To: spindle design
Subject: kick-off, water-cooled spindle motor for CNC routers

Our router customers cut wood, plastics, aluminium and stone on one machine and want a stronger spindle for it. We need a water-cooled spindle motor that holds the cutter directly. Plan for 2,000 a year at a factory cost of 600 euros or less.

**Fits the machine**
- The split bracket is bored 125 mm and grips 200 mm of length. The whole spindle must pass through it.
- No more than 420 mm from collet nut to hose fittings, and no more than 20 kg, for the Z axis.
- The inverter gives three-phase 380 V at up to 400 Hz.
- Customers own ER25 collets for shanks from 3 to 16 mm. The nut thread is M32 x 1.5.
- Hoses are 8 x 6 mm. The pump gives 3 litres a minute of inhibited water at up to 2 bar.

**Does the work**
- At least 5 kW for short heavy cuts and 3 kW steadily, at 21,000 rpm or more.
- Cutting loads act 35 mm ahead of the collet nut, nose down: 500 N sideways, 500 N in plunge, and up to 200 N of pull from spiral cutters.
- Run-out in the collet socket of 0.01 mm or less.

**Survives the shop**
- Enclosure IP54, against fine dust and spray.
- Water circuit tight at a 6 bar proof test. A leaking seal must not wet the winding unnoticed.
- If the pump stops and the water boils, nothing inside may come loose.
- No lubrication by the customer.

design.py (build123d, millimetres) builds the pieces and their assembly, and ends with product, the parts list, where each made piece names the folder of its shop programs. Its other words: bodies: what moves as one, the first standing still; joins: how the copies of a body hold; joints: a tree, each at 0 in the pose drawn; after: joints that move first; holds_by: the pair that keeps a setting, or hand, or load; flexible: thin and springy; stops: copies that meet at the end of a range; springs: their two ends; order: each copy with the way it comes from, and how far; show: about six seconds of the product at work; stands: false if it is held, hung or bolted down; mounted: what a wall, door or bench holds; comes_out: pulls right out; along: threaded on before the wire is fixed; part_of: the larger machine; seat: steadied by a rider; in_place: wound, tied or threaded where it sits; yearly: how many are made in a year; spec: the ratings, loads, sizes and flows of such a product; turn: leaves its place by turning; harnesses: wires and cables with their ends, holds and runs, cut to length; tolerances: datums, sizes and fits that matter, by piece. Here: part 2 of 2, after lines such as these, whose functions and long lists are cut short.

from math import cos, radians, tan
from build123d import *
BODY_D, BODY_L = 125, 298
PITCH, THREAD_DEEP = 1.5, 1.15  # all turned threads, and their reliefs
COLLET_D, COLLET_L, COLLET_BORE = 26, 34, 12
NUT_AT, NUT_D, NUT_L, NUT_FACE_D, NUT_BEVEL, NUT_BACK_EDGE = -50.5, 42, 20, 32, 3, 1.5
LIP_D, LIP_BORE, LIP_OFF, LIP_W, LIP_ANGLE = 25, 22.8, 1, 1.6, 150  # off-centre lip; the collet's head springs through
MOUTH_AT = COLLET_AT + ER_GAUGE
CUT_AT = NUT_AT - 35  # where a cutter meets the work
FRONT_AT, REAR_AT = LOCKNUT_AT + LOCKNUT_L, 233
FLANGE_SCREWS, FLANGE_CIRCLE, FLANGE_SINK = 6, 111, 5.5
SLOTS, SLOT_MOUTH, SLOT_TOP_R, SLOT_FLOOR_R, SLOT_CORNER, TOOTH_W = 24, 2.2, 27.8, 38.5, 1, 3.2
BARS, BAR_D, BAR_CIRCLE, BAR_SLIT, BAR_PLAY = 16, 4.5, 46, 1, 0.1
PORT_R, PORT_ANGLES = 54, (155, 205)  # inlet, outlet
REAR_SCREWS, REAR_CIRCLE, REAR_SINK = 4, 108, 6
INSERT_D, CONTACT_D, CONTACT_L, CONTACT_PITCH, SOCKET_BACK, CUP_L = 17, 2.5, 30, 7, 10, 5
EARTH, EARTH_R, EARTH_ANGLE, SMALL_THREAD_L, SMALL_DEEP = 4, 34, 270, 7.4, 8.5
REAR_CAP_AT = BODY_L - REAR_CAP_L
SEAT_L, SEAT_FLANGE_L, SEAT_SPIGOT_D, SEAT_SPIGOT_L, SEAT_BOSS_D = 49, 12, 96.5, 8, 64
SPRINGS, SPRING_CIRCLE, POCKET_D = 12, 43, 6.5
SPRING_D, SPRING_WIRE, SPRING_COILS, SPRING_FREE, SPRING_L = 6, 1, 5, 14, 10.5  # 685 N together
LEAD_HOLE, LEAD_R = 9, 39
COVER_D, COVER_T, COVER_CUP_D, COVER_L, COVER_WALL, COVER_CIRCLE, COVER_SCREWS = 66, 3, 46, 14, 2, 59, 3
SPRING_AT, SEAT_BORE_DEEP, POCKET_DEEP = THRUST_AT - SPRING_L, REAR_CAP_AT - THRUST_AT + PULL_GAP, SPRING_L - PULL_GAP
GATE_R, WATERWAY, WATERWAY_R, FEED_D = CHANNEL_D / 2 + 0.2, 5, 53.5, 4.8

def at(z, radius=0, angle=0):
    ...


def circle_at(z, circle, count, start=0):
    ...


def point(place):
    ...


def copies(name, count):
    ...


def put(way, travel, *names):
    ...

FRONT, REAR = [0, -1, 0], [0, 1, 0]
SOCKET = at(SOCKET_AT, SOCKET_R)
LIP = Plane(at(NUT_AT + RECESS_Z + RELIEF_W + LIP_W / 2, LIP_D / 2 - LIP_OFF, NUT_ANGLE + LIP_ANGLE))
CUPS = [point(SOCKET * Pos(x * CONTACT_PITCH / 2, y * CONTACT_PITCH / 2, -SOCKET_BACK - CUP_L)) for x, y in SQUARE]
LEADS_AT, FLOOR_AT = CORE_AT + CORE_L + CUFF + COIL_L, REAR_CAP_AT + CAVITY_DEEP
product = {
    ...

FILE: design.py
    "joints": [
        {"name": "spindle", "type": "hinge", "on": "frame", "moves": "rotor", "at": point(at(FRONT_AT)), "axis": FRONT},
        {"name": "collet nut", "type": "screw", "on": "rotor", "moves": "nut", "at": point(at(MOUTH_AT)), "axis": FRONT, "pitch": PITCH,
         "range": [0, 360 * (NUT_AT + NUT_L - MOUTH_AT) / PITCH], "comes_out": True, "holds_by": ["Collet-1", "Shaft-1"]},
    ],
    "stops": [{"joint": "collet nut", "at": 0, "between": ["Collet-1", "Shaft-1"]}],
    "springs": [{"copy": name, "from": ["frame", point(place)], "to": ["frame", point(place * Pos(0, 0, SPRING_L))]}
                for name, place in zip(copies("Preload spring", SPRINGS), circle_at(SPRING_AT, SPRING_CIRCLE, SPRINGS))],
    "harnesses": [
        {"name": "Phases", "after": "@seat",  # fed through the seat as it goes on
         "ends": {"coil": {"on": "Winding-1", "by": "lead", "at": point(at(LEADS_AT, -LEAD_R)), "out": REAR, "row": [1, 0, 0], "pitch": 2.5},
                  "socket": {"on": "Socket pins-1", "by": "solder", "at": point(SOCKET * Pos(0, 0, -SOCKET_BACK - CUP_L)), "out": FRONT,
                             "pins": dict(zip("123", CUPS)), "cover": "shrink"}},  # a sleeve over each cup, up to the insert
         "holds": {"seat": {"by": "glue", "on": "Rear seat-1", "at": point(at(REAR_CAP_AT - SEAT_FLANGE_L, -LEAD_R)), "along": REAR}},  # silicone in the hole
         "runs": [{"via": ["coil", 44, "seat", 138, point(at(REAR_CAP_AT, -LEAD_R)),
                           *[point(at(REAR_CAP_AT + z, EARTH_R, angle)) for z, angle in ((15, 150), (14, 100), (7, 45))], "socket"],
                   "cover": "white sleeve"}],
         "wires": [[net, f"coil.{pin}", f"socket.{pin}", f"1.5 mm2 {colour} PTFE 600 V", 11] for net, pin, colour in zip("UVW", "123", ("red", "yellow", "blue"))]},
        {"name": "Earth", "after": "Earth screw-1",
         "ends": {"socket": {"on": "Socket pins-1", "by": "solder", "at": CUPS[3], "out": FRONT, "pins": {"4": CUPS[3]}},
                  "cap": {"on": "Earth screw-1", "by": "ring M4", "at": point(at(FLOOR_AT, EARTH_R, EARTH_ANGLE)), "out": [0, 0, 1], "row": FRONT}},
         "runs": [["socket", 50, point(at(REAR_CAP_AT + 10, EARTH_R, -30)), "cap"]],
         "wires": [["PE", "socket.4", "cap.1", "1.5 mm2 green-yellow PTFE 600 V"]]},
    ],
    "order": [
        {"put": ["Water jacket-1"]}, put(FRONT, 30, "Jacket O-ring-1"), put(REAR, 35, "Jacket O-ring-2"), put(REAR, 220, "Sleeve-1"),
        {"group": "stator", "steps": [{"put": ["Stator core-1"]}, put(REAR, 110, *copies("Slot liner", SLOTS)),
                                      {"put": ["Winding-1"], "in_place": "wound"}, put(REAR, 135, *copies("Slot wedge", SLOTS))]},  # wedged before the ends are formed
        put(REAR, 200, "@stator"),
        {"group": "rotor", "steps": [{"put": ["Rotor core-1"]}, put(REAR, 120, *copies("Rotor bar", BARS)), put(FRONT, 15, "End ring-1"), put(REAR, 15, "End ring-2")]},
        {"group": "nose", "steps": [{"put": ["Front housing-1"]}, put(FRONT, 45, "Front bearing outer ring-2", "Front bearing inner ring-2")]},
        {"group": "cartridge", "steps": [{"put": ["Shaft-1"]}, put(REAR, 215, "Balance ring-1"), put(REAR, 205, "@rotor"), put(REAR, 100, "Balance ring-2"),
                                         put(FRONT, 100, "@nose"), put(FRONT, 80, "Outer spacer-1", "Inner spacer-1"),
                                         put(FRONT, 70, "Front bearing outer ring-1", "Front bearing inner ring-1"),
                                         put(FRONT, 55, "Front locknut-1"), put(FRONT, 65, "Front cap-1"), put(FRONT, 45, "Dust cover-1")]},
        put(FRONT, 250, "@cartridge"), put(FRONT, 35, *copies("Flange screw", FLANGE_SCREWS), *copies("Jacking screw", 2)),
        {"group": "seat", "steps": [{"put": ["Rear seat-1"]}, put(REAR, 55, *copies("Preload spring", SPRINGS)), put(REAR, 45, "Thrust ring-1")]},
        put(REAR, 30, "Port O-ring-1", "Port O-ring-2"), put(REAR, 70, "@seat"), put(REAR, 30, *copies("Seat screw", REAR_SCREWS)),
        put(REAR, 50, "Rear bearing outer ring-1", "Rear bearing inner ring-1"), put(REAR, 35, "Rear bearing outer ring-2", "Rear bearing inner ring-2"),
        put(REAR, 20, "Rear locknut-1"), put(REAR, 20, "Bearing cover-1"), put(REAR, 25, *copies("Cover screw", COVER_SCREWS)),
        put(REAR, 20, "Port O-ring-3", "Port O-ring-4"),
        {"group": "cap", "steps": [{"put": ["Rear cap-1"]}, put(REAR, 10, "Socket gasket-1"), put(REAR, 20, "Socket shell-1", "Socket insert-1", "Socket pins-1"),
                                   put(REAR, 25, *copies("Socket screw", 4)), put(FRONT, 35, "Earth washer-1"), put(FRONT, 35, "Earth screw-1")]},
        put(REAR, 30, "@cap"), put(REAR, 45, *copies("Rear cap screw", REAR_SCREWS)),
        put(REAR, 10, *copies("Sealing ring", 2)), put(REAR, 15, *copies("Hose fitting", 2)),
        {"group": "chuck", "steps": [{"put": ["Collet nut-1"]}, {  # hooked behind the lip at a tilt, then pressed upright until it clicks
            "put": ["Collet-1"], "turn": {"at": list(LIP.origin), "axis": list(LIP.y_dir), "angle": 10},
            "path": [list(-LIP_OFF * LIP.x_dir), list(COLLET_L * LIP.z_dir)]}]},
        put(FRONT, 30, "@chuck"),
    ],
    "show": [{"move": {"collet nut": 1080}, "seconds": 1.2}, {"move": {"collet nut": 0}, "seconds": 1.2},
             {"move": {"spindle": 2160}, "seconds": 3.6, "steady": True}],
    "spec": {
        "volts": 380, "watts": 5500, "ip": 54, "grams": 17400, "size": [BODY_D, None, BODY_D],
        "mates": [["Shaft-1", "ER25 chuck"], ["Collet-1", "ER25 collet"], ["Collet nut-1", "ER25 nut"],
                  ["Shaft-1", "shaft seat 7007"], ["Front housing-1", "housing seat 7007"], ["Shaft-1", "shaft seat 7205"], ["Rear seat-1", "housing seat 7205"],
                  *[["Rear cap-1", "G1/8 port", point(at(BODY_L, PORT_R, angle)), REAR] for angle in PORT_ANGLES]],
        "loads": [{"joint": "spindle", "newton_metres": 2.2}, {"in": "Sleeve-1", "bar": 6},
                  {"on": "Shaft-1", "newtons": 500, "way": [1, 0, 0], "at": point(at(CUT_AT))},
                  {"on": "Shaft-1", "newtons": 500, "way": REAR, "at": point(at(CUT_AT))}],
        "flows": [{"of": "water", "bar": 6, "bore": FEED_D, "in": point(at(BODY_L + 10, PORT_R, PORT_ANGLES[0])), "out": point(at(BODY_L + 10, PORT_R, PORT_ANGLES[1]))}],
    },
}
